Builders of machining centres need a flange-mounted AC spindle motor that turns the tool spindle directly. It must cut steel hard at low speed, run fast for aluminium, and stop at a set angle for tool changes. It works with its shaft level or pointing down, in 40 °C air carrying coolant mist, and must keep cool when loaded at standstill. Some builders fit a belt pulley instead of a coupling. Fitters lean on the terminal enclosure.

A motor works will build 3,000 a year. Its die-casting cell melts only A380 aluminium, and large sheet panels under 2 mm come out of its deburring trough bent.

| Target or limit | Value |
|---|---|
| Torque at 1,500 rpm | 60 N m continuous, 85 N m short-time |
| Short-time power | held to 5,000 rpm |
| Top speed, set by the spindle | 12,000 rpm |
| Radial load, middle of shaft end | 1,800 N |
| Rotor balance | G1, ISO 21940 |
| Room behind the flange face | 480 mm long, 300 mm wide, 210 mm above the axis |
| Mass | 120 kg at most |
| Winding and terminals | IP54 with the gland fitted |
| Openings over moving parts | 8 mm at most |
| Hand load on the terminal enclosure | 450 N |
| Factory cost | €1,400 |

| Interface | Given size |
|---|---|
| Machine head | pilot 230 h7, 5 mm high; four 15 mm holes on a 265 mm circle; 250 mm square face |
| Coupling | plain shaft end 48 h6 x 110 mm, M16 in its end |
| Supply | 200 V three-phase from an inverter; a second 200 V supply for auxiliaries |
| Conduit gland | 44 mm hole, 60 mm flat seat |
| Lifting eyes | M12, for lifting level or upright |

**Design reasoning**

**An eight-to-one speed range**

I design a little above the brief: 95 N m short-time and 70 N m continuous at 1,500 rpm, which is 15 kW and 11 kW, and 2,000 N on the shaft end. The hard part is the range. Torque at 1,500 rpm sets the iron and copper; 12,000 rpm sets the rotor, bearings and balance.

A permanent-magnet rotor would run cooler. On a rotor this size, 5 mm magnets over 80% of the surface weigh about 2.1 kg and cost perhaps €170, an eighth of the budget. Worse, a machine wound for 110 V at 1,500 rpm would generate about 880 V at 12,000 rpm if the drive tripped. I choose a four-pole induction motor with a cage.

The winding takes 110 V at 1,500 rpm, not the full 200 V. Peak torque falls with the square of volts per hertz. At 6,000 rpm I need 24 N m. With 110 V at base speed, that asks for 24 / (200/110/4)² = 116 N m of peak torque at base. Wound for 200 V, it would ask for 380 N m. The price is current: 72 A continuous. Two parallel paths, each conductor ten wires of 1.0 mm, give 36 / 7.85 = 4.6 A/mm².

The stator has 36 slots, a 140 mm bore and 165 mm of wound length. Its 6 mm teeth see about 1.7 T. A motor needs some 529 sheets of 0.35 mm steel for the stator alone, 1.6 million a year, so the cores are stamped.

**Getting the heat out within 300 mm**

A fan on the shaft is out. It would stand still with the spindle, and one that takes 70 W at 1,500 rpm would take 70 x 8³ = 36 kW at 12,000. I buy a separate 200 mm axial fan that draws air from the flange end over the stator and out at the rear.

The cooling fins reach 153 mm from the axis. A duct all round them would be at least 310 mm wide, over the limit. So I put the fins only in the four corners of a square with bevelled edges, 258 mm across. Two bent steel covers close the ducts. They are 2 mm thick, the least that the deburring trough allows.

A cast iron jacket round the core is the usual frame. At 8 mm thick it would add 8.4 kg and put a joint between the iron and the air. I leave the jacket out and bolt a cast iron bracket to each end of the core. Eight steel bars, welded along the core, take the threads for the bracket bolts, cover screws and lifting eyes. The core's ends are ground to 228 mm registers that centre both brackets. Four M8 screws at each end, at about 15 kN each, hold 60,000 x 0.12 x 0.118 = 850 N m by friction.

The brackets are sand cast: they need ducts, hubs and ribs in one piece, and 3,000 a year repays patterns. They carry draft, and 3 mm of stock where they are turned.

**A rotor that stays put at 12,000 rpm**

G1 at this speed allows the centre of mass to sit 0.8 µm off the axis, so I use no keys. The core is shrunk on its 60 mm seat with 0.08 mm. Even 2 MPa of contact pressure would carry 0.12 x 2 x π x 60² x 165 / 2 = 224 N m, over twice the short-time torque; the cold fit gives many times that.

For the cage, brazed copper bars would slip least, but 28 bars mean 56 joints a motor, 168,000 a year. I die cast the cage through the stamped core. The cell melts only A380, and that hurts: its resistance is about twice that of pure aluminium. I estimate 420 W of rotor loss at 70 N m with pure aluminium, so about 840 W here.

Hot aluminium end rings may creep outward and spoil the balance. A stainless 304 cup is shrunk over each ring and onto the shaft, and also takes the balancing cuts. Ordinary steel would close a magnetic loop round the ring's current. Stainless outgrows the shaft by about 5e-6 x 66 x 180 = 0.06 mm when hot, so the cups start 0.15 mm tight. At that fit they yield once and can't be used again. Yielding leaves about 205 / 193,000 x 66 = 0.07 mm of elastic grip, so 0.01 mm when hot.

**Bearings, coolant and the angle signal**

The front bearing is a 6211, clamped by a locknut and a cap, and fixes the shaft both ways. The rear 6208 floats against a wave spring of 215 N, because the shaft grows by 251 x 12e-6 x 70 = 0.2 mm. With 2,000 N at the middle of the shaft end, the front bearing carries 2,000 x (251.5 + 91.5) / 251.5 = 2,730 N and the rear 730 N. Bending at the 52 mm relief is only 12 MPa.

A rubbing seal would see high speed on a 52 mm shaft. I use a stepped slinger with 0.5 mm radial gaps. The bearing cap's screw heads sit 2 mm behind the shaft's shoulder, so a wide pulley can seat.

A separate encoder with its coupling takes some 90 mm. Behind the shaft's tail, with the fan after it, the motor would reach about 505 mm. A toothed ring on the tail and a sensor 0.3 mm away fit under a small cover ahead of the fan.

**The terminal box**

The lifting eyes belong over the stator and rise to 177 mm above the axis. A box 55 mm high above them would reach 232 mm, over the limit. It goes behind them, screwed to the rear bracket, and overhangs the fan housing. A hand load of 500 N near its rear edge presses on the housing with 500 x 119.5 / 104 = 575 N, so a rail there carries the box's tail. Box, lid, fan housing and encoder cover are A380 die castings, with walls of 2.5 to 3.5 mm.

Bearings, locknut, spring, fan, sensor, terminals and fasteners are bought.

**Order of assembly**

1. Weld the bars to the stator core, grind, line the slots, wind and varnish.
2. Cast the cage in the rotor core, grind and turn it, shrink it on the shaft, then add the cups. Balance.
3. Put the cap, bearings and locknut on the shaft, and the rotor into the front bracket. Screw up the cap from the front and shrink on the slinger.
4. Pass the stator over the rotor and bolt it. Add the spring and rear bracket.
5. Fit the toothed ring and balance ring, and trim the balance. Add the sensor and encoder cover, then the fan housing, fan and guard.
6. Fit the duct covers, box, wiring, lid and eyes.

**Check against the brief**

- Continuous 60 N m: missed. Rotor loss there is 840 x (60/70)² = 617 W, half as much again as the 420 W that the cooling is laid out for. A pure aluminium cage, cast elsewhere, is the cure.
- Loaded at standstill, in 40 °C air: the fan runs on, but temperatures must still be worked out.
- Stop at a set angle: the toothed ring's index gives it; to be tested.
- Short-time 85 N m, and its power to 5,000 rpm: designed for 95 N m and 6,000 rpm; to be tested.
- 12,000 rpm: the bearings are rated for 13,000; the hot rotor and the yielded cups are to be tested. Speed can use up that last 0.01 mm, so the cups first need a stronger non-magnetic steel.
- Radial 1,800 N: met for shaft strength: 5 x 12 = 60 MPa at a sharp notch, where 42CrMo4 endures some 300. Bearing life is the weak spot: with a rating of about 43 kN, 2,000 N held at 12,000 rpm gives only some 5,400 hours. Constant belt pull at top speed stays open: builders must state their hours, and if they need more, the front bearing must change.
- Balance G1: to be tested on each rotor.
- Room: met before the gland is fitted, at 435.5 mm long, 270 mm wide over the cover screws, and 186 mm above the axis. The gland has 150 - 109.5 = 40.5 mm left; builders must confirm its length.
- Mass: met, about 100 kg.
- IP54: to be tested. The cable entry is open until the gland is fitted.
- Openings: met; the guard's slots are 6 mm.
- Hand load 450 N: carried by the rail; its stress under a load on a rear corner must be worked out, then tested.
- Interfaces: met as given, except upright lifting. Its two M12 holes in the rear bracket's sides load eyebolts across the shank, which JIS B 1168 doesn't rate; swivel eyes must replace them.
- Cost €1,400: not costed; to be priced before release. The cast cage, the missing jacket and the bent covers serve it.

design.py (build123d, millimetres) builds the pieces and their assembly, and ends with product, the parts list, where each made piece names the folder of its shop programs. Its other words: bodies: what moves as one, the first standing still; joins: how the copies of a body hold; joints: a tree, each at 0 in the pose drawn; flexible: thin and springy; order: each copy with the way it comes from, and how far; show: about six seconds of the product at work; stands: false if it is held, hung or bolted down; mounted: what a wall, door or bench holds; part_of: the larger machine; in_place: wound, tied or threaded where it sits; yearly: how many are made in a year; spec: the ratings, loads, sizes and flows of such a product; harnesses: wires and cables with their ends, holds and runs, cut to length; tolerances: datums, sizes and fits that matter, by piece. Part 1 of 2:

FILE: design.py
"""Flange-mounted AC spindle motor: four poles, 11 kW continuous, 15 kW short-time from 1,500 to 6,000 rpm, and less from there to 12,000.

Round pieces are built about Z, which points from the flange to the fan; their Y is up.
Names that end in _AT are distances behind the flange's face.
"""
from math import cos, hypot, pi, radians, sin, tan

from build123d import *


# Body
HALF, BEVEL = 129, 94  # eight-sided: half its width, and where the bevels begin
STATOR_AT, STATOR_L = 68, 185
REAR_AT, REAR_L = STATOR_AT + STATOR_L, 60
LUG, BOLT_R = 62, 115  # tie bars and bolts: off the centre plane, and out from the axis
REGISTER_D, REGISTER_L = 228, 5  # a transition fit, H6 on js6, centres the rotor
STOCK = 3  # on the machined faces of the iron castings
EDGE_BREAK = 0.4  # on machined edges that a hand meets

# Front bracket: flange FF265 of IEC 60072, with its pilot 230 h7 made 5 high as on spindle motors
FLANGE, FLANGE_D, FLANGE_T, FLANGE_DRAFT = 250, 298, 20, 2
PILOT_D, PILOT_H, MOUNT_PCD, MOUNT_HOLE = 230, 5, 265, 15
SPOT_D, SPOT_AT, TROUGH_R, SCALLOP_D, SCALLOP_AT = 28, 18.5, 14.5, 34, (20.5, 55)
BARREL_R, ROOM_R, RIB_W = 120, 109, 31
NOTCH_W, NOTCH_L, NOTCH_BREAK, BOLT_HOLE = 19, 13.5, 1, 9
JACK_HOLES = [(79, 113), (-79, -113)]  # M8, to push the pilot out of its seat
RECESS_R, RECESS_AT, WALL_AT = 105, 5, 16
HUB_R, HUB_AT, CAP_PCD = 68, 48.5, 118
GROOVE_R, GROOVE_AT = (41, 66), 8  # sinks the cap screws' heads behind the shaft's shoulder, and lets a puller behind the slinger
SEAL_SEAT_D, SEAL_RING = 11, (6.2, 10, 1)  # copper rings seal the cap screws' holes

# Bearings 6211 and 6208 of ISO 15 (bore, outside, width), high-speed grade with clearance C3, greased for life, on k5 seats in H6 bores
FRONT_BEARING, FRONT_BEARING_AT = (55, 100, 21), 26
REAR_BEARING, REAR_BEARING_AT = (40, 80, 18), 279
CAP_AT = FRONT_BEARING_AT + FRONT_BEARING[2]
CAP_D, CAP_L, CAP_SPIGOT, CAP_BORE, RACE_D = 134, 9, 2.2, 67, 90
NUT_L, SPRING_L, SPRING_T, SPRING_SQUEEZE = 11, 3.5, 0.8, 0.3  # locknut KM 11, and the spring that preloads the bearings
SLINGER_D, SLINGER_STEP, SEAL_GAP = (88, 76, 64), 4, 0.5  # a stepped labyrinth

# Stator: two paths in star, wound for 110 V between lines at 1,500 rpm, so that the drive's 200 V hold the power to 6,000 rpm
CONDUCTORS, PHASE_VOLTS, PHASE_AMPS = 10, 63, 72  # in a slot; at base speed and continuous output
CORE_R, BORE_R, END_PACKET = 122, 70, 10
CORE_AT, CORE_L = STATOR_AT + END_PACKET, STATOR_L - 2 * END_PACKET
SLOTS, TOOTH_W, SLOT_MOUTH, SLOT_TOP, SLOT_ROUND = 36, 6, 3.2, 71, 91
LINER_T, CUFF, WEDGE_T, WEDGE_LEG, WEDGE_BEND = 0.25, 4, 0.4, 3.5, 0.5
COIL_R, COIL_L = 102, 42
LEAD_R, LEAD_PITCH, LEAD_ROOM = 84, 9, 8.6  # the leads rise from the coils' end face, so that the bracket's spigot passes nothing but the coils
FINS, FIN_PITCH, FIN_T, FIN_R = 5, 7, 2.5, 153
BAND_W, CHEEK_W, CHEEK_R = 40, 9, 124.5
BAR_W, BAR_T, BAR_PLAY, EYE_SEAT = 30, 20, 0.3, 1
GRIND = 0.15  # stock on ground faces

# Rotor: its slots are slit open, as iron bridges would take the weak field of top speed
AIR_GAP, BARS, BAR_SLIT, BAR_TOP, BAR_FOOT = 0.45, 28, 1.2, (65, 3.5), (50.7, 1.9)  # a bar's two rounds: from the axis, radius
ROTOR_R = BORE_R - AIR_GAP
RING_R, RING_BORE_R, RING_L, RING_DRAFT, RING_SHRINK = 65.5, 35, 7, 0.4, 0.1
RETAINER_CUP, RETAINER_FLOOR, RETAINER_L, RETAINER_HUB_D = RING_L + 0.5, 5.5, 20, 80
END_D, END_L = 48, 110  # shaft end 48 h6, plain
SLINGER_BORE, COLLAR_D, SEAT_D, NECK_D, TAIL_D, GEAR_BORE = 52, 66, 60, 48, 36, 30  # the core stands against the collar
SHRINK, PRESS, GEAR_PRESS, K5 = 0.08, 0.05, 0.03, 0.01  # the shaft's oversize in core, slinger, gear and bearings
RETAINER_SHRINK = 0.15  # and in the retainers, whose stainless steel outgrows the shaft when the rotor is hot
FRONT_RETAINER_BORE, REAR_RETAINER_BORE = (seat + SHRINK - RETAINER_SHRINK for seat in (COLLAR_D, SEAT_D))
RELIEF_AT, RELIEF_L, SHAFT_END_AT = 24, 3.5, 325

# Rear bracket, from its front face
REAR_PARTING, REAR_HUB_R, REAR_HUB_Z, REAR_RECESS_Z = 45, 54, 24, 53
SIDE_PAD_W, SIDE_HOLE_Z, SIDE_SINK_D = 160, 20.5, 14
TOP_PAD_W, LEAD_HOLE_D, LEAD_HOLE_Z = 104, 36, 28
PAD_HOLES = [*((x, z) for x in (-38, 38) for z in (12, 48)), (-38, 30)]  # four for the box, and one for the supply's earth screw
DRAIN_W, DRAIN_R = 18, (92, 122)  # from the encoder's recess into the ducts, for when the shaft points down
DUCT = [(80, 88), (80, 120), (92, 120), (120, 92), (120, 80), (88, 80)]
CORNER_PCD, BOLT_SEAT_D, BOLT_SEAT_Z = 298, 18, 49.5
CORNER_DEPTH, ENCODER_DEPTH, SIDE_DEPTH, PAD_DEPTH = 12, 10, 24, 14  # of the threads

# Encoder
ENCODER_AT, SENSOR_ANGLE = REAR_AT + REAR_RECESS_Z, 105
GEAR_AT, GEAR_MODULE, GEAR_TEETH, GEAR_L, INDEX_Z, INDEX_HOLE = 311, 0.5, 128, 12, 9.5, (2, 4)
GEAR_R, PULLER_PCD = GEAR_MODULE * (GEAR_TEETH + 2) / 2, 46
BALANCE_D, BALANCE_L, BALANCE_RECESS, BALANCE_PCD, BALANCE_HOLES = 56, 7, 3, 44, 8
PLATE_R, PLATE_SIZE, PLATE_SLOTS, SENSOR_SCREWS = 42, (16, 56, 4), 42, 18
SENSOR_GAP, SENSOR_H, SENSOR_BACK = 0.3, 12.5, 48
HOOD_R, HOOD_L, HOOD_WALL, HOOD_PCD, HOOD_EAR, HOOD_FOOT_D = 61, 37.5, 2.5, 134, 3.6, 8
HOOD_GASKET, CABLE_NOTCH, CABLE_Z = (114, 150, 9), 10, 13  # the gasket's bore, outside and holes
ENCODER_CABLE, FAN_CABLE, CABLE_GRIP = 5, 5.7, 0.4
GROMMET_HOLE, SLEEVE_L = 20, 17  # with its split grommet out, a hole passes the lead's plug or lugs

# Duct covers
SHEET, BEND_R, COVER_L, COVER_EDGE, COVER_CORNER = 2, 2, 184.5, 45, 2.5
COVER_SCREWS_Z, COVER_HOLE = (44, 141), 6.6
EYE_Z, WINDOW = 87, (30, 50, 2)
LABEL, LABEL_CORNER, LABEL_Z = (75, 50, 0.2), 1.5, 43

# Fan housing, from its front face
HOUSING_AT, HOUSING_L, HOUSING_R, HOUSING_WALL = REAR_AT + REAR_L, 122, 124, 3.5
CONE_L, CONE_SLOPE, CORNER_SEAT = 31, 1.5, 7
FAN_L, FAN_R, FAN_FLANGE_R, FAN_FLANGE_T, FAN_PCD = 70, 100, 114, 5, 214
FAN_SEAT, FAN_BOSS = 109, 5  # the fan comes out at the rear with its lead, which bares the encoder
FAN_LEAD_R, FAN_LEAD_ANGLE = 104, 60
RAIL_W, RAIL_L, TAIL_Z = 16, 102, 92  # a rail on top carries the terminal box's overhang
GUARD_T, GUARD_SLOT, GUARD_SPOKES, GUARD_SPOKE = 2.5, 6, 8, 5
GUARD_RINGS = [47 + 9 * i for i in range(6)]

# Terminal box, from the middle of its floor's underside; x along the motor
BOX_AT, BOX_R, BOX_L, BOX_W, BOX_WALL, BOX_CORNER = 330.5, 131, 210, 228, 3, 5
SKIRT, SKIRT_X, SADDLE_R = 39, (8, 24), 132
ENTRY_X, ENTRY_D, ENTRY_SEAT_D, ENTRY_SEAT_Y = 49.5, 44, 61, -109.5  # left open for the machine builder's conduit gland
LID_Z, LID_H, LID_EDGE, LID_BEVEL, LID_INSET, LID_SEAT = 45, 10, 4, 9, 5.5, 3.5
LID_SCREWS = [(i * (BOX_L / 2 - LID_INSET), j * (BOX_W / 2 - LID_INSET)) for i in (-1, 0, 1) for j in (-1, 0, 1) if i or j]
GASKET_T, GASKET_GAP, FOOT_D, LID_STOP_D = 2, 1.6, 12, 6.5  # feet and collars set the squeeze
BOX_H, TOP_PAD_R = LID_Z - GASKET_GAP, BOX_R - GASKET_GAP
PAD_X, PLINTH_T = REAR_AT + REAR_L / 2 - BOX_AT, 5  # the floor is thicker where it is screwed down
FEET = [(REAR_AT + z - BOX_AT, x) for x, z in PAD_HOLES]
FLOOR_SCREWS, FRAME_EARTH = FEET[:4], FEET[4]  # the earth screw goes through a bare boss and foot into the iron
TAIL, TAIL_SEAT, TAIL_RING = (HOUSING_AT + TAIL_Z - BOX_AT, 0), 4, (5.2, 9, 1)
LEAD_X = REAR_AT + LEAD_HOLE_Z - BOX_AT
CABLE_HOLES = [(-4.5, -30), (-4.5, 60)]  # encoder, fan; behind the power block all room is left to the supply's cables
BOSS_TOP = 14
POWER_BLOCK, POWER_PITCH, POWER_ROWS, POWER_EARS, POWER_H = (24, 17), 24, 18, 90, 14
FAN_BLOCK, FAN_PITCH, FAN_ROWS, FAN_EARS, FAN_H = (-45, 82), 11, 12, 43, 10
SOCKET, SOCKET_EARS = (-30, -84), 34
CLIPS, CLIP_POST, CLIP_BORE, CLIP_T, CLIP_REACH = [(-76, -53), (-47.5, 50)], 27, 5.6, 2.4, 9  # hold the signal leads and the fan's
FAN_EARTH = (-86, 18)
FITTING_SCREWS = [(x, y + s * ears / 2) for (x, y), ears in ((POWER_BLOCK, POWER_EARS), (FAN_BLOCK, FAN_EARS), (SOCKET, SOCKET_EARS)) for s in (-1, 1)]

PITCH = {3: 0.5, 4: 0.7, 5: 0.8, 6: 1, 8: 1.25, 12: 1.75, 16: 2}
TAP_DRILL = {3: 2.5, 4: 3.3, 5: 4.2, 6: 5, 8: 6.8, 12: 10.2, 16: 14}
CLEAR = {3: 3.4, 4: 4.5, 5: 5.5, 6: 6.6}
UP = (Align.CENTER, Align.CENTER, Align.MIN)
DOWN = (Align.CENTER, Align.CENTER, Align.MAX)
FLIP = Rot(0, 180, 0)


def circle_of(pcd, count=4, start=45):
    return [(pcd / 2 * cos(radians(a)), pcd / 2 * sin(radians(a))) for a in (start + i * 360 / count for i in range(count))]


BOLTS = [(-LUG, BOLT_R), (-BOLT_R, -LUG), (LUG, -BOLT_R), (BOLT_R, LUG)]  # set like a pinwheel
PLATE_SCREWS = [tuple(Vector(PLATE_R, s * PLATE_SLOTS / 2).rotate(Axis.Z, SENSOR_ANGLE))[:2] for s in (-1, 1)]
BAR_R = HALF - SHEET


def turned(*profile):
    """A solid about Z from the corners (r, z) or (r, z, fillet) of its section."""
    with BuildPart() as part:
        with BuildSketch(Plane.XZ) as section:
            Polygon(*[p[:2] for p in profile], align=None)
            for p in profile:
                if len(p) == 3:
                    fillet(section.vertices().sort_by_distance((p[0], p[1], 0))[0], p[2])
        revolve(axis=Axis.Z)
    return part.part


def drafted(sketch, z, length, angle, radius=0):
    """The sketch drawn out from the height z; its walls lean in by the angle, and its foot may be rounded."""
    prisms = [Solid.extrude(Pos(0, 0, z) * face, (0, 0, length)) for face in sketch.faces()]
    prisms = [p.draft(p.faces().filter_by(Axis.Z, reverse=True), Plane((0, 0, z), z_dir=(0, 0, length)), angle) for p in prisms]
    return Part([p.fillet(radius, p.edges().group_by(Axis.Z)[0]) if radius else p for p in prisms])


def ring(bore, outside, length):
    return turned((bore / 2, 0), (outside / 2, 0), (outside / 2, length), (bore / 2, length))


def drill_depth(d, depth):
    return depth + 3 * PITCH[d]


def tapped(d, depth):
    """A blind thread, down from the origin."""
    core, end = TAP_DRILL[d] / 2, drill_depth(d, depth)
    return turned((0, 0), (d / 2, 0), (d / 2, -depth), (core, -depth), (core, -end), (0, -end))


def octagon(inset=0):
    a, b = HALF - inset, BEVEL - inset * tan(radians(22.5))
    return [(a, -b), (a, b), (b, a), (-b, a), (-a, b), (-a, -b), (-b, -a), (b, -a)]


# Brackets

def at_barrel(x, y, z):
    """Whether a point lies where barrel, ribs and flange meet."""
    return FLANGE_T - 0.1 < z < STATOR_AT and 1 < abs(y) < BARREL_R + 2 and abs(x) < BARREL_R + 2 and hypot(x, y) < 140


def front_casting():
    top = STATOR_AT + REGISTER_L + STOCK
    with BuildPart() as part:
        with BuildSketch() as flange:
            Rectangle(FLANGE, FLANGE)
            Circle(FLANGE_D / 2, mode=Mode.INTERSECT)
        with BuildSketch() as ribs, PolarLocations(0, 4), Locations((-LUG, FLANGE / 2)):
            Rectangle(RIB_W, 50, align=(Align.CENTER, Align.MAX))
        add([drafted(outline.sketch, 0, length, FLANGE_DRAFT) for outline, length in ((flange, FLANGE_T), (flange, -STOCK), (ribs, STATOR_AT + STOCK))])
        add(turned((0, FLANGE_T), (BARREL_R, FLANGE_T), (BARREL_R - 1, top), (0, top)))
        fillet([edge for edge in part.edges() if at_barrel(*(edge @ 0.5))], 3)
        with Locations([(x, y, FLANGE_T) for x, y in circle_of(MOUNT_PCD)]):
            Cone(TROUGH_R, TROUGH_R + 1.5, top, align=UP, mode=Mode.SUBTRACT)
        add(turned((0, -PILOT_H - STOCK), (PILOT_D / 2 + STOCK, -PILOT_H - STOCK), (PILOT_D / 2 + STOCK + 0.5, 0), (0, 0)))
        add(turned((0, -PILOT_H - STOCK), (RECESS_R - STOCK, -PILOT_H - STOCK), (RECESS_R - STOCK - 1, 0, 3), (28, 0), (29, 18), (41, 20, 3),
                   (46, HUB_AT + STOCK), (HUB_R, HUB_AT + STOCK), (HUB_R + 1, WALL_AT, 5), (ROOM_R - 2, WALL_AT, 5), (ROOM_R, top), (0, top)),
            mode=Mode.SUBTRACT)
    return part.part


def broken(r, z, side):
    """The chamfer from a face at z into the wall at r; the face lies outside (1) or inside (-1) of the wall."""
    return [(r + side * EDGE_BREAK, z), (r, z + EDGE_BREAK)]


SPIGOT_R = REGISTER_D / 2
FRONT_CUTS = {
    "flange face and pilot": [(0, -12), (155, -12), (155, 0), (PILOT_D / 2, 0), (PILOT_D / 2, 1 - PILOT_H), (PILOT_D / 2 - 1, -PILOT_H), (0, -PILOT_H)],
    "recess and labyrinth": [(0, -12), (RECESS_R + EDGE_BREAK, -12), *broken(RECESS_R, -PILOT_H, 1), (RECESS_R, RECESS_AT),
                             *broken(GROOVE_R[1], RECESS_AT, 1), (GROOVE_R[1], GROOVE_AT), (GROOVE_R[0], GROOVE_AT),
                             *broken(GROOVE_R[0], RECESS_AT, -1)[::-1], (SLINGER_D[1] / 2 + SEAL_GAP, RECESS_AT),
                             (SLINGER_D[1] / 2 + SEAL_GAP, RECESS_AT + SLINGER_STEP), (SLINGER_D[2] / 2 + SEAL_GAP, RECESS_AT + SLINGER_STEP),
                             (SLINGER_D[2] / 2 + SEAL_GAP, 14), (0, 14)],
    "register": [(ROOM_R - 2, 80), (ROOM_R - 2, STATOR_AT + REGISTER_L), (SPIGOT_R - 1, STATOR_AT + REGISTER_L), (SPIGOT_R, STATOR_AT + REGISTER_L - 1),
                 (SPIGOT_R, STATOR_AT), (155, STATOR_AT), (155, 80)],
    "bearing seat": [(0, 14), (RACE_D / 2, 14), (RACE_D / 2, FRONT_BEARING_AT), (FRONT_BEARING[1] / 2, FRONT_BEARING_AT), (FRONT_BEARING[1] / 2, HUB_AT - 0.5),
                     (FRONT_BEARING[1] / 2 + 0.5, HUB_AT), (HUB_R + 3, HUB_AT), (HUB_R + 3, 80), (0, 80)]}


def is_handled(edge, x, y, z):
    """Whether a level edge rims the flange's face, a bolt pocket's sill or a mounting hole's spot face."""
    return (abs(z) < 0.01 and hypot(x, y) > PILOT_D / 2 + 1
            or abs(z - NOTCH_L) < 0.01 and edge.geom_type == GeomType.LINE and edge.length > NOTCH_W
            or abs(z - SPOT_AT) < 0.01 and edge.is_closed and edge.radius < SPOT_D / 2 - 1)


def make_front_bracket():
    with BuildPart() as part:
        add(front_casting())
        for cut in FRONT_CUTS.values():
            add(turned(*cut), mode=Mode.SUBTRACT)
        with Locations([(x, y, SPOT_AT) for x, y in circle_of(MOUNT_PCD)]):
            Hole(MOUNT_HOLE / 2)
            Cylinder(SPOT_D / 2, 5, align=UP, mode=Mode.SUBTRACT)
        with Locations([(x, y, SCALLOP_AT[0]) for x, y in circle_of(MOUNT_PCD)]):  # room for the mounting bolts' spanner
            Cylinder(SCALLOP_D / 2, SCALLOP_AT[1] - SCALLOP_AT[0], align=UP, mode=Mode.SUBTRACT)
        with BuildSketch():
            with PolarLocations(0, 4), Locations((-LUG, BOLT_R + 10)):
                SlotCenterToCenter(20, NOTCH_W, rotation=90)
            with PolarLocations(0, 4), Locations((-LUG, FLANGE / 2)):  # breaks the corners of the mouth
                RegularPolygon(NOTCH_W / 2 + NOTCH_BREAK, 4)
        extrude(amount=NOTCH_L, mode=Mode.SUBTRACT)
        with Locations([(x, y, GROOVE_AT) for x, y in circle_of(CAP_PCD)]):
            Cylinder(SEAL_SEAT_D / 2, SEAL_RING[2], align=UP, mode=Mode.SUBTRACT)
        for places, d in ((BOLTS, BOLT_HOLE), (JACK_HOLES, 8), (circle_of(CAP_PCD), CLEAR[6])):
            with Locations(places):
                Hole(d / 2)
        chamfer([edge for edge in part.edges().filter_by(Plane.XY) if is_handled(edge, *(edge @ 0.5))], EDGE_BREAK)
    return part.part


def rear_casting():
    front, back = -REGISTER_L - STOCK, REAR_L + STOCK
    fore, aft = -REAR_PARTING - STOCK, back - REAR_PARTING
    with BuildPart() as part:
        with BuildSketch() as body:
            Polygon(*octagon(), align=None)
        with BuildSketch() as pads:
            Rectangle(2 * HALF, SIDE_PAD_W)
            Rectangle(TOP_PAD_W, TOP_PAD_R + STOCK, align=(Align.CENTER, Align.MIN))
        for sketch, length, angle in ((body, fore, 2), (body, aft, 1), (pads, fore, 1), (pads, aft, 1)):
            add(drafted(sketch.sketch, REAR_PARTING, length, angle))
        add(turned((0, front), (SPIGOT_R + STOCK - 0.5, front), (SPIGOT_R + STOCK, 0), (0, 0)))
        with BuildSketch() as duct:
            Polygon(*DUCT, align=None)
            with Locations(circle_of(CORNER_PCD)[0]):
                Circle(8, mode=Mode.SUBTRACT)
            fillet(duct.vertices(), 3)
        with PolarLocations(0, 4):
            add([drafted(duct.sketch, REAR_PARTING, length, -1.5) for length in (fore - REGISTER_L, aft)], mode=Mode.SUBTRACT)
        hub = REAR_HUB_Z - STOCK
        add(turned((0, front), (ROOM_R, front), (ROOM_R - 1.5, REAR_PARTING, 4), (REAR_HUB_R + 1, REAR_PARTING, 4), (REAR_HUB_R, hub), (37, hub),
                   (36, REAR_PARTING, 3), (0, REAR_PARTING)), mode=Mode.SUBTRACT)
        add(turned((0, REAR_RECESS_Z + STOCK), (RECESS_R - STOCK - 1, REAR_RECESS_Z + STOCK, 3), (RECESS_R - STOCK, back), (0, back)), mode=Mode.SUBTRACT)
        with BuildSketch() as lugs, PolarLocations(HOOD_PCD / 2 - 8, 2):  # keep the encoder cover's threads blind
            SlotCenterToCenter(16, 16)
        add(drafted(lugs.sketch, REAR_PARTING, -8, 5))
    return part.part


SPRING_Z = REAR_BEARING_AT + REAR_BEARING[2] + SPRING_L - REAR_AT
REAR_CUTS = {
    "register": [(ROOM_R - 2, -12), (165, -12), (165, 0), (SPIGOT_R, 0), (SPIGOT_R, 1 - REGISTER_L), (SPIGOT_R - 1, -REGISTER_L), (ROOM_R - 2, -REGISTER_L)],
    "bearing seat": [(0, -12), (REAR_HUB_R + 3, -12), (REAR_HUB_R + 3, REAR_HUB_Z), (REAR_BEARING[1] / 2 + 1, REAR_HUB_Z), (REAR_BEARING[1] / 2, REAR_HUB_Z + 1),
                     (REAR_BEARING[1] / 2, SPRING_Z), (TAIL_D / 2 + 1, SPRING_Z), (TAIL_D / 2 + 1, 68), (0, 68)],
    "back and encoder seat": [(0, REAR_RECESS_Z), (RECESS_R, REAR_RECESS_Z), (RECESS_R, REAR_L), (165, REAR_L), (165, 68), (0, 68)]}
SIDE_HOLES = [Plane((s * HALF, -s * LUG, SIDE_HOLE_Z), z_dir=(s, 0, 0)) for s in (-1, 1)]  # M12, for the eyebolts when it stands upright


def make_rear_bracket():
    with BuildPart() as part:
        add(rear_casting())
        for cut in REAR_CUTS.values():
            add(turned(*cut), mode=Mode.SUBTRACT)
        with Locations([(x, y, BOLT_SEAT_Z) for x, y in BOLTS]):
            Hole(BOLT_HOLE / 2)
            Cylinder(BOLT_SEAT_D / 2, REAR_L, align=UP, mode=Mode.SUBTRACT)
        with Locations([(x, y, REAR_L) for x, y in circle_of(CORNER_PCD)]):
            add(tapped(6, CORNER_DEPTH), mode=Mode.SUBTRACT)
        with Locations([(x, y, REAR_RECESS_Z) for x, y in PLATE_SCREWS + circle_of(HOOD_PCD, 2, 0)]):
            add(tapped(4, ENCODER_DEPTH), mode=Mode.SUBTRACT)
        with Locations(*[side.location for side in SIDE_HOLES]):
            add(tapped(12, SIDE_DEPTH), mode=Mode.SUBTRACT)
            Cone(0, SIDE_SINK_D / 2, SIDE_SINK_D / 2, align=DOWN, mode=Mode.SUBTRACT)
        with BuildSketch(Plane.XY.offset(REAR_RECESS_Z)), PolarLocations(sum(DRAIN_R) / 2, 4, 45):
            SlotCenterToCenter(DRAIN_R[1] - DRAIN_R[0], DRAIN_W)
        extrude(amount=REAR_L, mode=Mode.SUBTRACT)
        with Locations(Location((0, TOP_PAD_R, 0), (-90, 0, 0))):
            Box(2 * HALF, 3 * REAR_L, 10, align=UP, mode=Mode.SUBTRACT)
            with Locations((0, -LEAD_HOLE_Z)):
                Cylinder(LEAD_HOLE_D / 2, 26, align=DOWN, mode=Mode.SUBTRACT)
            with Locations([(x, -z) for x, z in PAD_HOLES]):
                add(tapped(6, PAD_DEPTH), mode=Mode.SUBTRACT)
    return part.part


# Stator

SLOT_LEAN = pi / SLOTS  # the teeth have parallel sides
SLOT_R = SLOT_ROUND * sin(SLOT_LEAN) - TOOTH_W / 2


def slot_half(inset, x):
    """Half a slot's width at the radius x."""
    return x * tan(SLOT_LEAN) - (TOOTH_W / 2 + inset) / cos(SLOT_LEAN)


def slot(inset, start):
    """A slot's section along X, from the radius start outward."""
    r = SLOT_R - inset
    x, y = SLOT_ROUND - r * sin(SLOT_LEAN), r * cos(SLOT_LEAN)
    narrow = slot_half(inset, start)
    with BuildSketch() as section:
        with BuildLine():
            Polyline((x, y), (start, narrow), (start, -narrow), (x, -y))
            ThreePointArc((x, -y), (SLOT_ROUND + r, 0), (x, y))
        make_face()
    return section.sketch


def make_stator_core(stock=0):
    seat = BAR_R - BAR_T
    with BuildPart() as part:
        with BuildSketch(Plane.XY.offset(-stock)):
            Circle(CORE_R)
            with PolarLocations(0, 4):
                Rectangle(CORE_R, BAND_W, align=(Align.MIN, Align.CENTER))
                with GridLocations(0, 2 * LUG, 1, 2):
                    Rectangle(seat + 2, BAR_W + 6, align=(Align.MIN, Align.CENTER))
                with GridLocations(0, 2 * LUG - BAR_W - CHEEK_W, 1, 2):
                    Rectangle(CHEEK_R, CHEEK_W, align=(Align.MIN, Align.CENTER))
            with PolarLocations(0, 4, 45), GridLocations(0, FIN_PITCH, 1, FINS):
                Rectangle(FIN_R, FIN_T, align=(Align.MIN, Align.CENTER))
            with PolarLocations(seat, 4), GridLocations(0, 2 * LUG, 1, 2):
                Rectangle(BAR_T, BAR_W + BAR_PLAY, align=(Align.MIN, Align.CENTER), mode=Mode.SUBTRACT)
                Rectangle(9, 14, mode=Mode.SUBTRACT)  # clears the eyebolts' tips
            Circle(BORE_R - stock, mode=Mode.SUBTRACT)
            with PolarLocations(0, SLOTS):
                add(slot(0, SLOT_TOP), mode=Mode.SUBTRACT)
            with PolarLocations(SLOT_TOP, SLOTS):
                Rectangle(4, SLOT_MOUTH, mode=Mode.SUBTRACT)
        extrude(amount=STATOR_L + 2 * stock)
        with Locations((0, 0, 0), (0, 0, STATOR_L)):  # the end packets are the brackets' registers
            Cylinder(REGISTER_D / 2 - stock, 2 * END_PACKET, mode=Mode.SUBTRACT)
    return part.part


BAR_BOLT_DEPTH, EYE_SEAT_L = 23, WINDOW[1] + 4


def make_tie_bar():
    """Welded along the core's back to take its threads; the outer face is y = 0"""
    with BuildPart() as part:
        Box(BAR_W, BAR_T, STATOR_L, align=(Align.CENTER, Align.MAX, Align.MIN))
        with Locations((0, 0, EYE_Z)):
            Box(BAR_W, 2 * EYE_SEAT, EYE_SEAT_L, mode=Mode.SUBTRACT)
        for z, d in ((EYE_Z, 12), *((z, 5) for z in COVER_SCREWS_Z)):
            with Locations(Location((0, 0, z), (90, 0, 0))):
                Hole(d / 2)
        with Locations(Location((0, BOLT_R - BAR_R, 0), (180, 0, 0)), Location((0, BOLT_R - BAR_R, STATOR_L))):
            add(tapped(8, BAR_BOLT_DEPTH), mode=Mode.SUBTRACT)
    return part.part


LINER_L, LAP_R = CORE_L + 2 * CUFF, SLOT_TOP + WEDGE_LEG


def make_slot_liner():
    with BuildPart() as part:
        with BuildSketch():
            add(slot(0, SLOT_TOP))
            add(slot(LINER_T, BORE_R), mode=Mode.SUBTRACT)
        extrude(amount=LINER_L)
    return part.part


def wedge_form(inset):
    """What the wedge's outside encloses, or with an inset its inside."""
    corners = [(x, slot_half(LINER_T + inset, x)) for x in (SLOT_TOP + inset, LAP_R)]
    with BuildSketch() as section:
        Polygon(*[(x, -y) for x, y in corners], *corners[::-1], align=None)
        fillet(section.vertices().group_by(Axis.X)[0], WEDGE_BEND + WEDGE_T - inset)
    return section.sketch


def make_slot_wedge():
    """A channel that shuts the slot; its legs lap inside the liner's."""
    with BuildPart() as part:
        with BuildSketch():
            add(wedge_form(0))
            add(wedge_form(WEDGE_T), mode=Mode.SUBTRACT)
        extrude(amount=LINER_L)
    return part.part


def make_winding():
    """The room that the coils fill with their phase separators, lacing and varnish"""
    with BuildPart() as part:
        with BuildSketch(Plane.XY.offset(-10)):
            with PolarLocations(0, SLOTS):
                add(slot(LINER_T, LAP_R) + wedge_form(WEDGE_T))
        extrude(amount=CORE_L + 20)
        for face, way in ((0, -1), (CORE_L, 1)):
            near, far = face + way * (CUFF + 1), face + way * COIL_L
            add(turned((LAP_R + 0.5, near), (COIL_R, near, 5), (COIL_R, far, 8), (LAP_R + 1, far, 8)))
        with Locations((0, LEAD_R, CORE_L + COIL_L)):  # the leads' sleeved joints, laced to the coils
            Box(3 * LEAD_PITCH, 8, 2 * LEAD_ROOM, align=(Align.CENTER, Align.MAX, Align.CENTER))
    return part.part


# Rotor

SEAT_END_AT = CORE_AT + CORE_L + RETAINER_L
SHAFT_STEPS = [  # diameter, and where it ends
    (END_D, 0), (SLINGER_BORE + PRESS, 3 * SLINGER_STEP), (FRONT_BEARING[0], RELIEF_AT), (SLINGER_BORE, RELIEF_AT + RELIEF_L),
    (FRONT_BEARING[0] + K5, CAP_AT), (COLLAR_D + SHRINK, CORE_AT), (SEAT_D + SHRINK, SEAT_END_AT + 1), (NECK_D, REAR_BEARING_AT),
    (REAR_BEARING[0] + K5, REAR_BEARING_AT + REAR_BEARING[2] + 1), (TAIL_D, GEAR_AT), (GEAR_BORE + GEAR_PRESS, SHAFT_END_AT)]
GROUND, RELIEF = [SHAFT_STEPS[i][1] for i in (0, 1, 4, 5, 6, 8, 10)], 2.5  # the seats, by their ends
SHAFT_HOLES = [(16, 32, 23, -END_L, -1), (8, 18, 12.2, SHAFT_END_AT, 1)]  # centres DIN 332 D: thread, depth, mouth, end, way out


def shaft_outline(stock=0):
    """Corners (r, z) from the drive end. Each step has a lead-in, and each ground seat a relief at its shoulder."""
    points, start, before = [], -END_L, 0
    for (d, end), (after, _) in zip(SHAFT_STEPS, [*SHAFT_STEPS[1:], (0, 0)]):
        r, seat = d / 2, end in GROUND
        skin, lead = r + stock * seat, 0.8 + stock * seat
        for z, way, neighbour in ((start, 1, before), (end, -1, after)):
            if d > neighbour:
                corner = [(r - 0.8, 0), (skin, lead)]
            else:
                corner = [(r, 0), (r - 0.3, 0.3), (r - 0.3, 1.3), (skin, RELIEF)] if seat else [(r, 0)]
            points += [(radius, z + way * along) for radius, along in corner[::way]]
        start, before = end, d
    return points


def centre_seat(d, mouth, end, way):
    """Corners (r, z) of the 60 degree seat on which the shaft is ground and the rotor trued."""
    foot = end - way * (mouth - TAP_DRILL[d]) / 2 / tan(radians(30))
    return [(0, end), (mouth / 2, end), (TAP_DRILL[d] / 2, foot), (0, foot)]


def make_shaft():
    with BuildPart() as part:
        add(turned((0, -END_L), *shaft_outline(), (0, SHAFT_END_AT)))
        for d, depth, mouth, end, way in SHAFT_HOLES:
            add(turned(*centre_seat(d, mouth, end, way)), mode=Mode.SUBTRACT)
            with Locations(Plane((0, 0, end), z_dir=(0, 0, way))):
                add(tapped(d, depth), mode=Mode.SUBTRACT)
    return part.part


def rotor_bars(radius=ROTOR_R):
    (x1, r1), (x0, r0) = BAR_TOP, BAR_FOOT
    s = (r1 - r0) / (x1 - x0)
    c = (1 - s * s) ** 0.5
    with BuildSketch() as bar:
        with BuildLine():
            top = ThreePointArc((x1 - r1 * s, -r1 * c), (x1 + r1, 0), (x1 - r1 * s, r1 * c))
            foot = ThreePointArc((x0 - r0 * s, -r0 * c), (x0 - r0, 0), (x0 - r0 * s, r0 * c))
            Line(top @ 0, foot @ 0)
            Line(top @ 1, foot @ 1)
        make_face()
        with Locations((ROTOR_R, 0)):
            Rectangle(2 * r1, BAR_SLIT)
        Circle(radius, mode=Mode.INTERSECT)
    with BuildPart() as bars:
        with BuildSketch(), PolarLocations(0, BARS):
            add(bar.sketch)
        extrude(amount=CORE_L)
    return bars.part


def make_rotor_core(stock=0):
    """Stamped with stock in its bore and outside, which is ground off once the cage is in."""
    with BuildPart() as part:
        add(ring(SEAT_D - 2 * stock, 2 * (ROTOR_R + stock), CORE_L))
        add(rotor_bars(ROTOR_R + 1), mode=Mode.SUBTRACT)
    return part.part


def make_cage(as_cast=False):
    """Cast in the core; its end rings are then turned, and its bars' tops ground with the core."""
    r = RING_R + RING_SHRINK / 2
    rim = [(r + 2 * RING_DRAFT, 0), (r + RING_DRAFT, RING_L)] if as_cast else [(r, 0), (r, RING_L - 1), (r - 1, RING_L)]
    with BuildPart() as part:
        add(rotor_bars(ROTOR_R + GRIND * as_cast))
        with Locations(FLIP, (0, 0, CORE_L)):
            add(turned((RING_BORE_R, 0), *rim, (RING_BORE_R + 2 * RING_DRAFT, RING_L, 1.5)))
    return part.part


def make_retainer(seat):
    """A non-magnetic cup that keeps an end ring from spreading, and takes the balancing cuts; its rim is z = 0."""
    floor, bore = RETAINER_CUP + RETAINER_FLOOR, seat / 2
    with BuildPart() as part:
        add(turned((RING_R, 0.5), (RING_R + 0.5, 0), (ROTOR_R - 0.05, 0), (ROTOR_R - 0.05, floor - 1), (ROTOR_R - 1.05, floor), (RETAINER_HUB_D / 2, floor),
                   (RETAINER_HUB_D / 2, RETAINER_L), (bore + 0.5, RETAINER_L), (bore, RETAINER_L - 0.5), (bore, RETAINER_CUP + 0.5),
                   (bore + 0.5, RETAINER_CUP), (RING_R, RETAINER_CUP)))
    return part.part


def make_front_retainer():
    return make_retainer(FRONT_RETAINER_BORE)


def make_rear_retainer():
    return make_retainer(REAR_RETAINER_BORE)


CAP_SPIGOT_D = FRONT_BEARING[1] - 0.05


def make_bearing_cap():
    with BuildPart() as part:
        add(turned((RACE_D / 2, 0), (CAP_SPIGOT_D / 2 - 0.4, 0), (CAP_SPIGOT_D / 2, 0.4), (CAP_SPIGOT_D / 2, CAP_SPIGOT), (CAP_D / 2, CAP_SPIGOT),
                   (CAP_D / 2, CAP_L), (CAP_BORE / 2, CAP_L), (CAP_BORE / 2, 2), (RACE_D / 2, 2)))
        with Locations(circle_of(CAP_PCD)):
            Hole(6 / 2)
    return part.part


def make_slinger():
    with BuildPart() as part:
        for i, d in enumerate(SLINGER_D):
            with Locations((0, 0, i * SLINGER_STEP)):
                add(ring(SLINGER_BORE, d, SLINGER_STEP))
        faces = part.faces().filter_by(Axis.Z).sort_by(Axis.Z)
        chamfer([face.outer_wire().edge() for face in faces] + part.edges().filter_by(GeomType.CIRCLE).group_by(SortBy.RADIUS)[0], EDGE_BREAK)
    return part.part


# Encoder

def make_encoder_gear():
    m, flank = GEAR_MODULE, tan(radians(20))
    pitch_r = m * GEAR_TEETH / 2
    foot, tip = pi * m / 4 + 1.5 * m * flank, pi * m / 4 - m * flank
    with BuildPart() as part:
        with BuildSketch():
            Circle(pitch_r - 1.25 * m)
            with PolarLocations(pitch_r, GEAR_TEETH):
                Polygon((-1.5 * m, -foot), (m, -tip), (m, tip), (-1.5 * m, foot), align=None)
        extrude(amount=GEAR_L)
        Hole(GEAR_BORE / 2)
        with Locations(circle_of(PULLER_PCD, 2, 90)):  # M6, for a puller
            Hole(6 / 2)
        with Locations(Location((GEAR_R, 0, INDEX_Z), (0, 90, 0))):  # one tooth is missing in the index track
            Hole(INDEX_HOLE[0] / 2, INDEX_HOLE[1])
    return part.part


def make_balance_ring():
    with BuildPart() as part:
        add(ring(9, BALANCE_D, BALANCE_L))
        Cylinder((GEAR_BORE + 0.1) / 2, BALANCE_RECESS, align=UP, mode=Mode.SUBTRACT)
        with Locations(circle_of(BALANCE_PCD, BALANCE_HOLES, 0)):  # for trim screws
            Hole(4 / 2)
    return part.part


PLATE_CORNER, PLATE_SLOT = 4, (6.5, 4.5)


def make_sensor_plate():
    with BuildPart() as part:
        with BuildSketch():
            RectangleRounded(*PLATE_SIZE[:2], PLATE_CORNER)
            with GridLocations(0, PLATE_SLOTS, 1, 2):  # slots set the sensor's gap
                SlotOverall(*PLATE_SLOT, mode=Mode.SUBTRACT)
            with GridLocations(0, SENSOR_SCREWS, 1, 2):
                Circle(3 / 2, mode=Mode.SUBTRACT)
        extrude(amount=PLATE_SIZE[2])
    return part.part


def hood_outside():
    with BuildPart() as part:
        with BuildSketch() as ears:
            SlotCenterToCenter(HOOD_PCD, 12)
        add(drafted(ears.sketch, 0, HOOD_EAR, 3))
        add(turned((0, 0), (HOOD_R, 0), (HOOD_R - 1, HOOD_L, 4), (0, HOOD_L)))
        with Locations(circle_of(HOOD_PCD, 2, 0)):
            Cone(HOOD_FOOT_D / 2 - 0.2, HOOD_FOOT_D / 2, GASKET_GAP, align=DOWN)
            Hole(CLEAR[4] / 2)
    return part.part


HOOD_GROMMET = Rot(0, 0, SENSOR_ANGLE) * Plane.YZ.offset(HOOD_R - 1.6).location  # in the wall's middle, on the rim
NOTCH_Z = CABLE_Z - GASKET_GAP


def cable_notch(grow=0):
    """Open to the rim, so that the cover lifts off and leaves the cable."""
    r = CABLE_NOTCH / 2 + grow
    with BuildSketch() as section:
        with BuildLine():
            Polyline((-r, NOTCH_Z), (-r - 1, 0), (r + 1, 0), (r, NOTCH_Z))
            ThreePointArc((r, NOTCH_Z), (0, NOTCH_Z + r), (-r, NOTCH_Z))
        make_face()
    return section.sketch


def hood_room():
    r, top = HOOD_R - HOOD_WALL, HOOD_L - HOOD_WALL
    with BuildPart() as part:
        with BuildSketch(HOOD_GROMMET):
            add(cable_notch())
        extrude(amount=6, both=True)
        Cone(HOOD_R + 3, HOOD_R, top, align=UP, mode=Mode.INTERSECT)
        add(turned((0, 0), (r, 0), (r - 1.2, top, 2), (0, top)))
    return part.part


def make_encoder_cover():
    with BuildPart() as part:
        add(hood_outside())
        add(hood_room(), mode=Mode.SUBTRACT)
    return part.part


def make_encoder_gasket():
    with BuildPart() as part:
        add(ring(*HOOD_GASKET[:2], GASKET_T))
        with Locations(circle_of(HOOD_PCD, 2, 0)):
            Hole(HOOD_GASKET[2] / 2)
    return part.part


# Air ducts and fan housing

def make_lower_cover():
    """Drawn as it lies over the top of the stator."""
    def arch(inset):
        p = octagon(inset)
        return [(p[1][0], COVER_EDGE), *p[1:5], (p[4][0], COVER_EDGE)]
    with BuildPart() as part:
        with BuildSketch() as section:
            Polygon(*arch(0), *arch(SHEET)[::-1], align=None)
            bends = section.vertices().filter_by(lambda v: v.Y > COVER_EDGE + 1).sort_by_distance((0, 0, 0))
            fillet(bends[:4], BEND_R)
            fillet(bends[4:], BEND_R + SHEET)
        extrude(amount=COVER_L)
        fillet(part.edges().filter_by(Axis.X).group_by(Axis.Y)[0], COVER_CORNER)
        with Locations([Location((0, LUG, z), (0, 90, 0)) for z in COVER_SCREWS_Z]):
            Cylinder(COVER_HOLE / 2, 3 * HALF, mode=Mode.SUBTRACT)
    return part.part


def make_upper_cover():
    with BuildPart() as part:
        add(make_lower_cover())
        with BuildSketch(Plane.XZ.offset(-HALF)), Locations((-LUG, EYE_Z), (LUG, EYE_Z)):
            RectangleRounded(*WINDOW)
        extrude(amount=SHEET, mode=Mode.SUBTRACT)
    return part.part


def make_label():
    with BuildPart() as part:
        with BuildSketch():
            RectangleRounded(*LABEL[:2], LABEL_CORNER)
        extrude(amount=LABEL[2])
    return part.part


MOUTH_R = HALF - 0.3
RAIL_R = MOUTH_R - TAIL_Z * tan(radians(1))  # under the box's tail foot


def housing_form(inset, length):
    """Eight-sided at the bracket, then a cone, then round."""
    r, cone = HOUSING_R - inset, CONE_L - inset / 2
    with BuildPart() as part:
        with BuildSketch() as mouth:
            Polygon(*octagon(HALF - MOUTH_R + inset), align=None)
        add(drafted(mouth.sketch, 0, length, 1))
        add(turned((0, 0), (r + CONE_SLOPE * cone, 0), (r, cone, 2), (r - (length - cone) * tan(radians(1)), length, 1.5), (0, length)), mode=Mode.INTERSECT)
    return part.part


def corner_pockets(width, z):
    with BuildSketch() as pockets, PolarLocations(CORNER_PCD / 2 + 10, 4, 45):
        SlotCenterToCenter(20, width)
    return drafted(pockets.sketch, z, CONE_L, -3, 0.8 * (z > 0))


def housing_outside():
    with BuildPart() as part:
        add(housing_form(0, HOUSING_L))
        with BuildSketch() as rail:
            Rectangle(RAIL_W, MOUTH_R, align=(Align.CENTER, Align.MIN))
        add(drafted(rail.sketch, 0, RAIL_L, 1))
        add(corner_pockets(13, CORNER_SEAT), mode=Mode.SUBTRACT)
        add(turned((0, FAN_SEAT), (HOUSING_R - 6, FAN_SEAT, 1.5), (HOUSING_R - 5.5, HOUSING_L), (0, HOUSING_L)), mode=Mode.SUBTRACT)
        with BuildSketch() as opening:
            Circle(FAN_R + 1)
            with PolarLocations(FAN_R + 1, 1, FAN_LEAD_ANGLE):  # lets the fan's cable by
                Circle(10)
        add(drafted(opening.sketch, FAN_SEAT, -HOUSING_WALL, 3), mode=Mode.SUBTRACT)
    return part.part


def housing_room():
    with BuildPart() as part:
        add(housing_form(HOUSING_WALL, FAN_SEAT - HOUSING_WALL))
        with BuildSketch() as channel:  # cores the rail out, up to its thread
            Rectangle(RAIL_W - 2 * HOUSING_WALL, MOUTH_R - HOUSING_WALL, align=(Align.CENTER, Align.MIN))
        add(drafted(channel.sketch, 0, TAIL_Z - 6, 1))
        add(corner_pockets(18, 0), mode=Mode.SUBTRACT)
        with Locations([(x, y, FAN_SEAT - HOUSING_WALL) for x, y in circle_of(FAN_PCD)]):
            Cone(5, 5.3, FAN_BOSS, align=DOWN, mode=Mode.SUBTRACT)
    return part.part


HOUSING_HOLES, HOUSING_HOLE_DEPTH = [(y, x + BOX_AT - HOUSING_AT) for x, y in CABLE_HOLES], 26


def make_fan_housing():
    with BuildPart() as part:
        add(housing_outside())
        add(housing_room(), mode=Mode.SUBTRACT)
        for places, d in ((circle_of(CORNER_PCD), CLEAR[6]), (circle_of(FAN_PCD), 5)):
            with Locations(places):
                Hole(d / 2)
        with Locations([Location((x, HALF, z), (-90, 0, 0)) for x, z in HOUSING_HOLES]):
            Hole(GROMMET_HOLE / 2, HOUSING_HOLE_DEPTH)
        with Locations(Location((0, RAIL_R, TAIL_Z), (-90, 0, 0))):
            Hole(5 / 2, 10)
    return part.part


def guard_arc(r):
    """Half the angle of a slot between two spokes."""
    return 180 / GUARD_SPOKES - (GUARD_SPOKE + GUARD_SLOT) / 2 / r * 180 / pi


def make_finger_guard():
    with BuildPart() as part:
        with BuildSketch():
            Circle(FAN_FLANGE_R)
            with Locations(circle_of(FAN_PCD)):
                Circle(CLEAR[5] / 2, mode=Mode.SUBTRACT)
            for r in GUARD_RINGS:
                with PolarLocations(0, GUARD_SPOKES, 180 / GUARD_SPOKES):
                    SlotArc(Edge.make_circle(r, start_angle=-guard_arc(r), end_angle=guard_arc(r)), GUARD_SLOT, mode=Mode.SUBTRACT)
        extrude(amount=GUARD_T)
    return part.part


# Terminal box

def lid_lobes(radius):
    """A lobe round each lid screw, running out through the edge."""
    with BuildSketch() as lobes:
        for x, y in LID_SCREWS:
            with Locations((x + 5 * (x > 0) - 5 * (x < 0), y + 5 * (y > 0) - 5 * (y < 0))):
                RectangleRounded(2 * radius + 10 * (x != 0), 2 * radius + 10 * (y != 0), radius - 0.1)
    return lobes.sketch


def box_form(inset):
    """A tray whose rear half drops on both sides of the fan housing."""
    with BuildPart() as part:
        with BuildSketch(mode=Mode.PRIVATE) as rim:
            RectangleRounded(BOX_L - 2 * inset, BOX_W - 2 * inset, BOX_CORNER if inset else BOX_CORNER + 1)
        add(drafted(rim.sketch, BOX_H, inset - BOX_H - SKIRT, 1.5))
        with BuildSketch(Plane.XZ):
            Polygon((-BOX_L, inset), (-BOX_L, inset - SKIRT), (SKIRT_X[1] + 0.7 * inset, inset - SKIRT), (SKIRT_X[0] + 0.7 * inset, inset), align=None)
        extrude(amount=BOX_W, both=True, mode=Mode.SUBTRACT)
        with BuildSketch(Plane.YZ):
            with Locations((0, -BOX_R)):
                Circle(SADDLE_R + inset)
            with Locations((0, inset)):
                Rectangle(BOX_W, 10, align=(Align.CENTER, Align.MIN), mode=Mode.SUBTRACT)
        extrude(amount=BOX_L, mode=Mode.SUBTRACT)
        underside = part.edges().filter_by(lambda e: e.center().Z < inset + 0.1)
        fillet(underside.filter_by(lambda e: e.length > 3 and abs(e.center().Y) > 90 or e.center().X < -90), 1.5)
    return part.part


def box_outside(stock=0):
    with BuildPart() as part:
        add(box_form(0))
        with Locations(FEET):
            Cone(FOOT_D / 2 - 0.2, FOOT_D / 2, GASKET_GAP + stock, align=DOWN)
        with Locations(Location((*TAIL, RAIL_R - BOX_R), (0, 1, 0))):
            Cone(5, 5.5, 5, align=UP)
        for places, d in ((FLOOR_SCREWS, CLEAR[6]), (CABLE_HOLES, GROMMET_HOLE), ([(LEAD_X, 0)], LEAD_HOLE_D)):
            with Locations(places):
                Cylinder(d / 2, 2 * PLINTH_T, mode=Mode.SUBTRACT)
    return part.part

def box_room(stock=0):
    with BuildPart() as part:
        add(box_form(BOX_WALL))
        add(drafted(lid_lobes(4.6), BOX_H, -BOX_H - SKIRT, -1), mode=Mode.SUBTRACT)
        with BuildSketch(mode=Mode.PRIVATE) as plinth, Locations((PAD_X, 0)):
            RectangleRounded(REAR_L, TOP_PAD_W + 12, 6)
        add(drafted(plinth.sketch, 0, PLINTH_T, 15), mode=Mode.SUBTRACT)
        for places, r, top in ((FITTING_SCREWS, 4.5, BOSS_TOP), ([FRAME_EARTH, FAN_EARTH], 6, BOSS_TOP + stock), ([TAIL], 5.5, TAIL_SEAT + stock)):
            with Locations([(x, y, top) for x, y in places]):
                Cone(r + 1, r, 30, align=DOWN, mode=Mode.SUBTRACT)
        with Locations(CLIPS):
            Cone(4.6, 4, CLIP_POST, align=UP, mode=Mode.SUBTRACT)
        with BuildSketch(Location((ENTRY_X, ENTRY_SEAT_Y + BOX_WALL, 0), (91.5, 0, 0))):  # backs the gland's seat
            Circle(ENTRY_SEAT_D / 2 + BOX_WALL)
            Polygon((-33.5, 0), (-35, -45), (35, -45), (33.5, 0), align=None)
        extrude(amount=10, mode=Mode.SUBTRACT)
    return part.part


def box_entry():
    """The cable entry, formed by a slide; the gland's seat leans with the wall, parallel to its backing."""
    hole, seat = ENTRY_D / 2, ENTRY_SEAT_D / 2
    return Location((ENTRY_X, ENTRY_SEAT_Y, 0), (91.5, 0, 0)) * turned((0, -5), (hole - 0.4, -5), (hole, 0), (seat - 0.3, 0), (seat + 3, 47), (0, 47))


BOX_THREADS = [*((x, y, BOX_H, 4, 10) for x, y in LID_SCREWS), *((x, y, BOSS_TOP, 4, 8.5) for x, y in FITTING_SCREWS),
               (*FAN_EARTH, BOSS_TOP, 5, 9.5), *((x, y, CLIP_POST, 4, 11) for x, y in CLIPS)]
BOX_HOLES = [(*FRAME_EARTH, BOSS_TOP, CLEAR[6]), (*TAIL, TAIL_SEAT, CLEAR[5])]


def make_terminal_box():
    with BuildPart() as part:
        add(box_outside())
        add([box_room(), box_entry()], mode=Mode.SUBTRACT)
        for x, y, z, d, depth in BOX_THREADS:
            with Locations((x, y, z)):
                add(tapped(d, depth), mode=Mode.SUBTRACT)
        for x, y, z, d in BOX_HOLES:
            with Locations((x, y, z)):
                Hole(d / 2)
    return part.part


def lid_outside():
    with BuildPart() as part:
        for z, inset, corner in ((0, 0.3, BOX_CORNER), (LID_EDGE, 0.45, BOX_CORNER), (LID_H, LID_BEVEL, 1)):
            with BuildSketch(Plane.XY.offset(z)):
                RectangleRounded(BOX_L - 2 * inset, BOX_W - 2 * inset, corner)
        loft(ruled=True)
        add(drafted(lid_lobes(5.2), LID_SEAT, LID_H, -3, 0.8), mode=Mode.SUBTRACT)
        with Locations(LID_SCREWS):
            Cylinder(LID_STOP_D / 2, GASKET_GAP, align=DOWN)
            Hole(CLEAR[4] / 2)
    return part.part


def lid_room():
    with BuildPart() as part:
        for z, inset in ((0, 4), (LID_H - BOX_WALL, LID_BEVEL + 1.5)):
            with BuildSketch(Plane.XY.offset(z)):
                RectangleRounded(BOX_L - 2 * inset, BOX_W - 2 * inset, 3)
        loft(ruled=True)
        add(drafted(lid_lobes(8), 0, LID_H, -5), mode=Mode.SUBTRACT)
    return part.part


def make_lid():
    with BuildPart() as part:
        add(lid_outside())
        add(lid_room(), mode=Mode.SUBTRACT)
    return part.part


LID_GASKET_WINDOW, LID_GASKET_HOLE = (BOX_L - 4 * LID_INSET, BOX_W - 4 * LID_INSET, 3), LID_STOP_D + 0.2


def make_lid_gasket():
    with BuildPart() as part:
        with BuildSketch():
            RectangleRounded(BOX_L, BOX_W, BOX_CORNER + 1)
            RectangleRounded(*LID_GASKET_WINDOW, mode=Mode.SUBTRACT)
            with Locations(LID_SCREWS):
                Circle(LID_GASKET_HOLE / 2, mode=Mode.SUBTRACT)
        extrude(amount=GASKET_T)
    return part.part


BOX_GASKET = (REAR_L - 2, TOP_PAD_W - 4, 4)
BOX_GASKET_HOLE, BOX_GASKET_HOLE_X, BOX_GASKET_RING = LEAD_HOLE_D - 2, LEAD_X - PAD_X, 4  # its lip keeps the leads off the metal's edges


def box_gasket_window(side):
    """Corners (x, y, radius) round the box's feet. It leaves narrow bands, which the floor squeezes without bowing"""
    foot, r, x = (FOOT_D + 1) / 2, BOX_GASKET_HOLE / 2 + BOX_GASKET_RING, BOX_GASKET_HOLE_X
    a, b, apex = max(FEET)[0] - PAD_X + foot, max(FEET)[1] + foot, hypot(r, r)
    return [(-a, side * b, foot), (-a, side * (apex - a - x), 1), (x, side * apex, r), (a, side * (apex - a + x), 1), (a, side * b, foot)][::side]


def make_box_gasket():
    with BuildPart() as part:
        with BuildSketch() as section:
            RectangleRounded(*BOX_GASKET)
            with Locations((BOX_GASKET_HOLE_X, 0)):
                Circle(BOX_GASKET_HOLE / 2, mode=Mode.SUBTRACT)
            for corners in map(box_gasket_window, (-1, 1)):
                Polygon(*[corner[:2] for corner in corners], align=None, mode=Mode.SUBTRACT)
                for x, y, radius in corners:
                    fillet(section.vertices().sort_by_distance((x, y, 0))[0], radius)
        extrude(amount=GASKET_T)
    return part.part


# Bought parts

def make_screw(d, length, button=False):
    """ISO 4762, or ISO 7380 with a button head."""
    head, key = {3: (5.5, 2.5), 4: (7, 3), 5: (8.5, 4), 6: (10, 5), 8: (13, 6)}[d]
    if button:
        high, key, top = 0.55 * d, key - 0.5 - (d > 4) / 2, [(0.95 * d, 0), (0.95 * d, 0.1 * d), (0.78 * d, 0.36 * d), (0.42 * d, 0.55 * d)]
    else:
        high, top = d, [(head / 2, 0), (head / 2, 0.9 * d), (head / 2 - 0.1 * d, d)]
    with BuildPart() as part:
        add(turned((0, -length), (0.4 * d, -length), (d / 2, 0.1 * d - length), (d / 2, 0), *top, (0, high)))
        with BuildSketch(Plane.XY.offset(high)):
            RegularPolygon(key / 2, 6, major_radius=False)
        extrude(amount=-0.55 * high, mode=Mode.SUBTRACT)
    return part.part


def make_terminal_screw(d, length):
    """With a captive spring washer and plain washer, which bear at z = 0."""
    washers = 0.45 * d
    with BuildPart() as part:
        with Locations((0, 0, washers)):
            add(make_screw(d, length))
        Cylinder(0.95 * d, washers, align=UP)
    return part.part


def make_bearing_rings(bore, outside, width):
    race = bore + 0.32 * (outside - bore)
    balls = Pos(0, 0, width / 4) * ring(race - 1, race + 4, width / 2)
    return ring(bore, race, width) + balls, ring(race + 0.1, outside, width) - balls


def make_locknut():
    """KM 11 to ISO 2982, M55 x 2."""
    with BuildPart() as part:
        add(turned((27.5, 0), (37.5, 0), (37.5, NUT_L - 2.5), (33.5, NUT_L), (27.5, NUT_L)))
        with PolarLocations(37.5, 4):
            Box(6, 7, NUT_L, align=UP, mode=Mode.SUBTRACT)
    return part.part


def make_wave_spring():
    rise = (SPRING_L + SPRING_SQUEEZE - SPRING_T) / 2
    rims = [Edge.make_spline([Vector(r * cos(i * pi / 16), r * sin(i * pi / 16), rise * (1 - cos(i * pi / 4))) for i in range(32)], periodic=True) for r in (35, 39.5)]
    return Solid.extrude(Face.make_surface_from_curves(*rims), (0, 0, SPRING_T))


def make_eyebolt():
    """JIS B 1168, M12."""
    with BuildPart() as part:
        add(turned((0, -22), (6, -22), (6, 0), (12.5, 0), (12, 9, 2), (0, 11)))
        with Locations(Location((0, 0, 26), (90, 0, 0))):
            Torus(20, 5)
    return part.part


def make_fan_frame():
    """A bought fan's outline and fixing holes"""
    with BuildPart() as part:
        Cylinder(FAN_R, FAN_L, align=DOWN)
        Cylinder(FAN_FLANGE_R, FAN_FLANGE_T, align=DOWN)
        with PolarLocations(FAN_LEAD_R - 0.5, 1, FAN_LEAD_ANGLE):  # its lead leaves this duct toward the motor
            Box(9, 9, FAN_L, align=DOWN)
        Hole(FAN_R - 3)
        with Locations(circle_of(FAN_PCD)):
            Hole(CLEAR[5] / 2)
        with PolarLocations(0, 2, 45, 180):
            Box(2 * FAN_R - 4, 5, 12, align=DOWN)
        Cylinder(42, 14, align=DOWN)
        Cylinder(25, 54, align=DOWN)
    return part.part
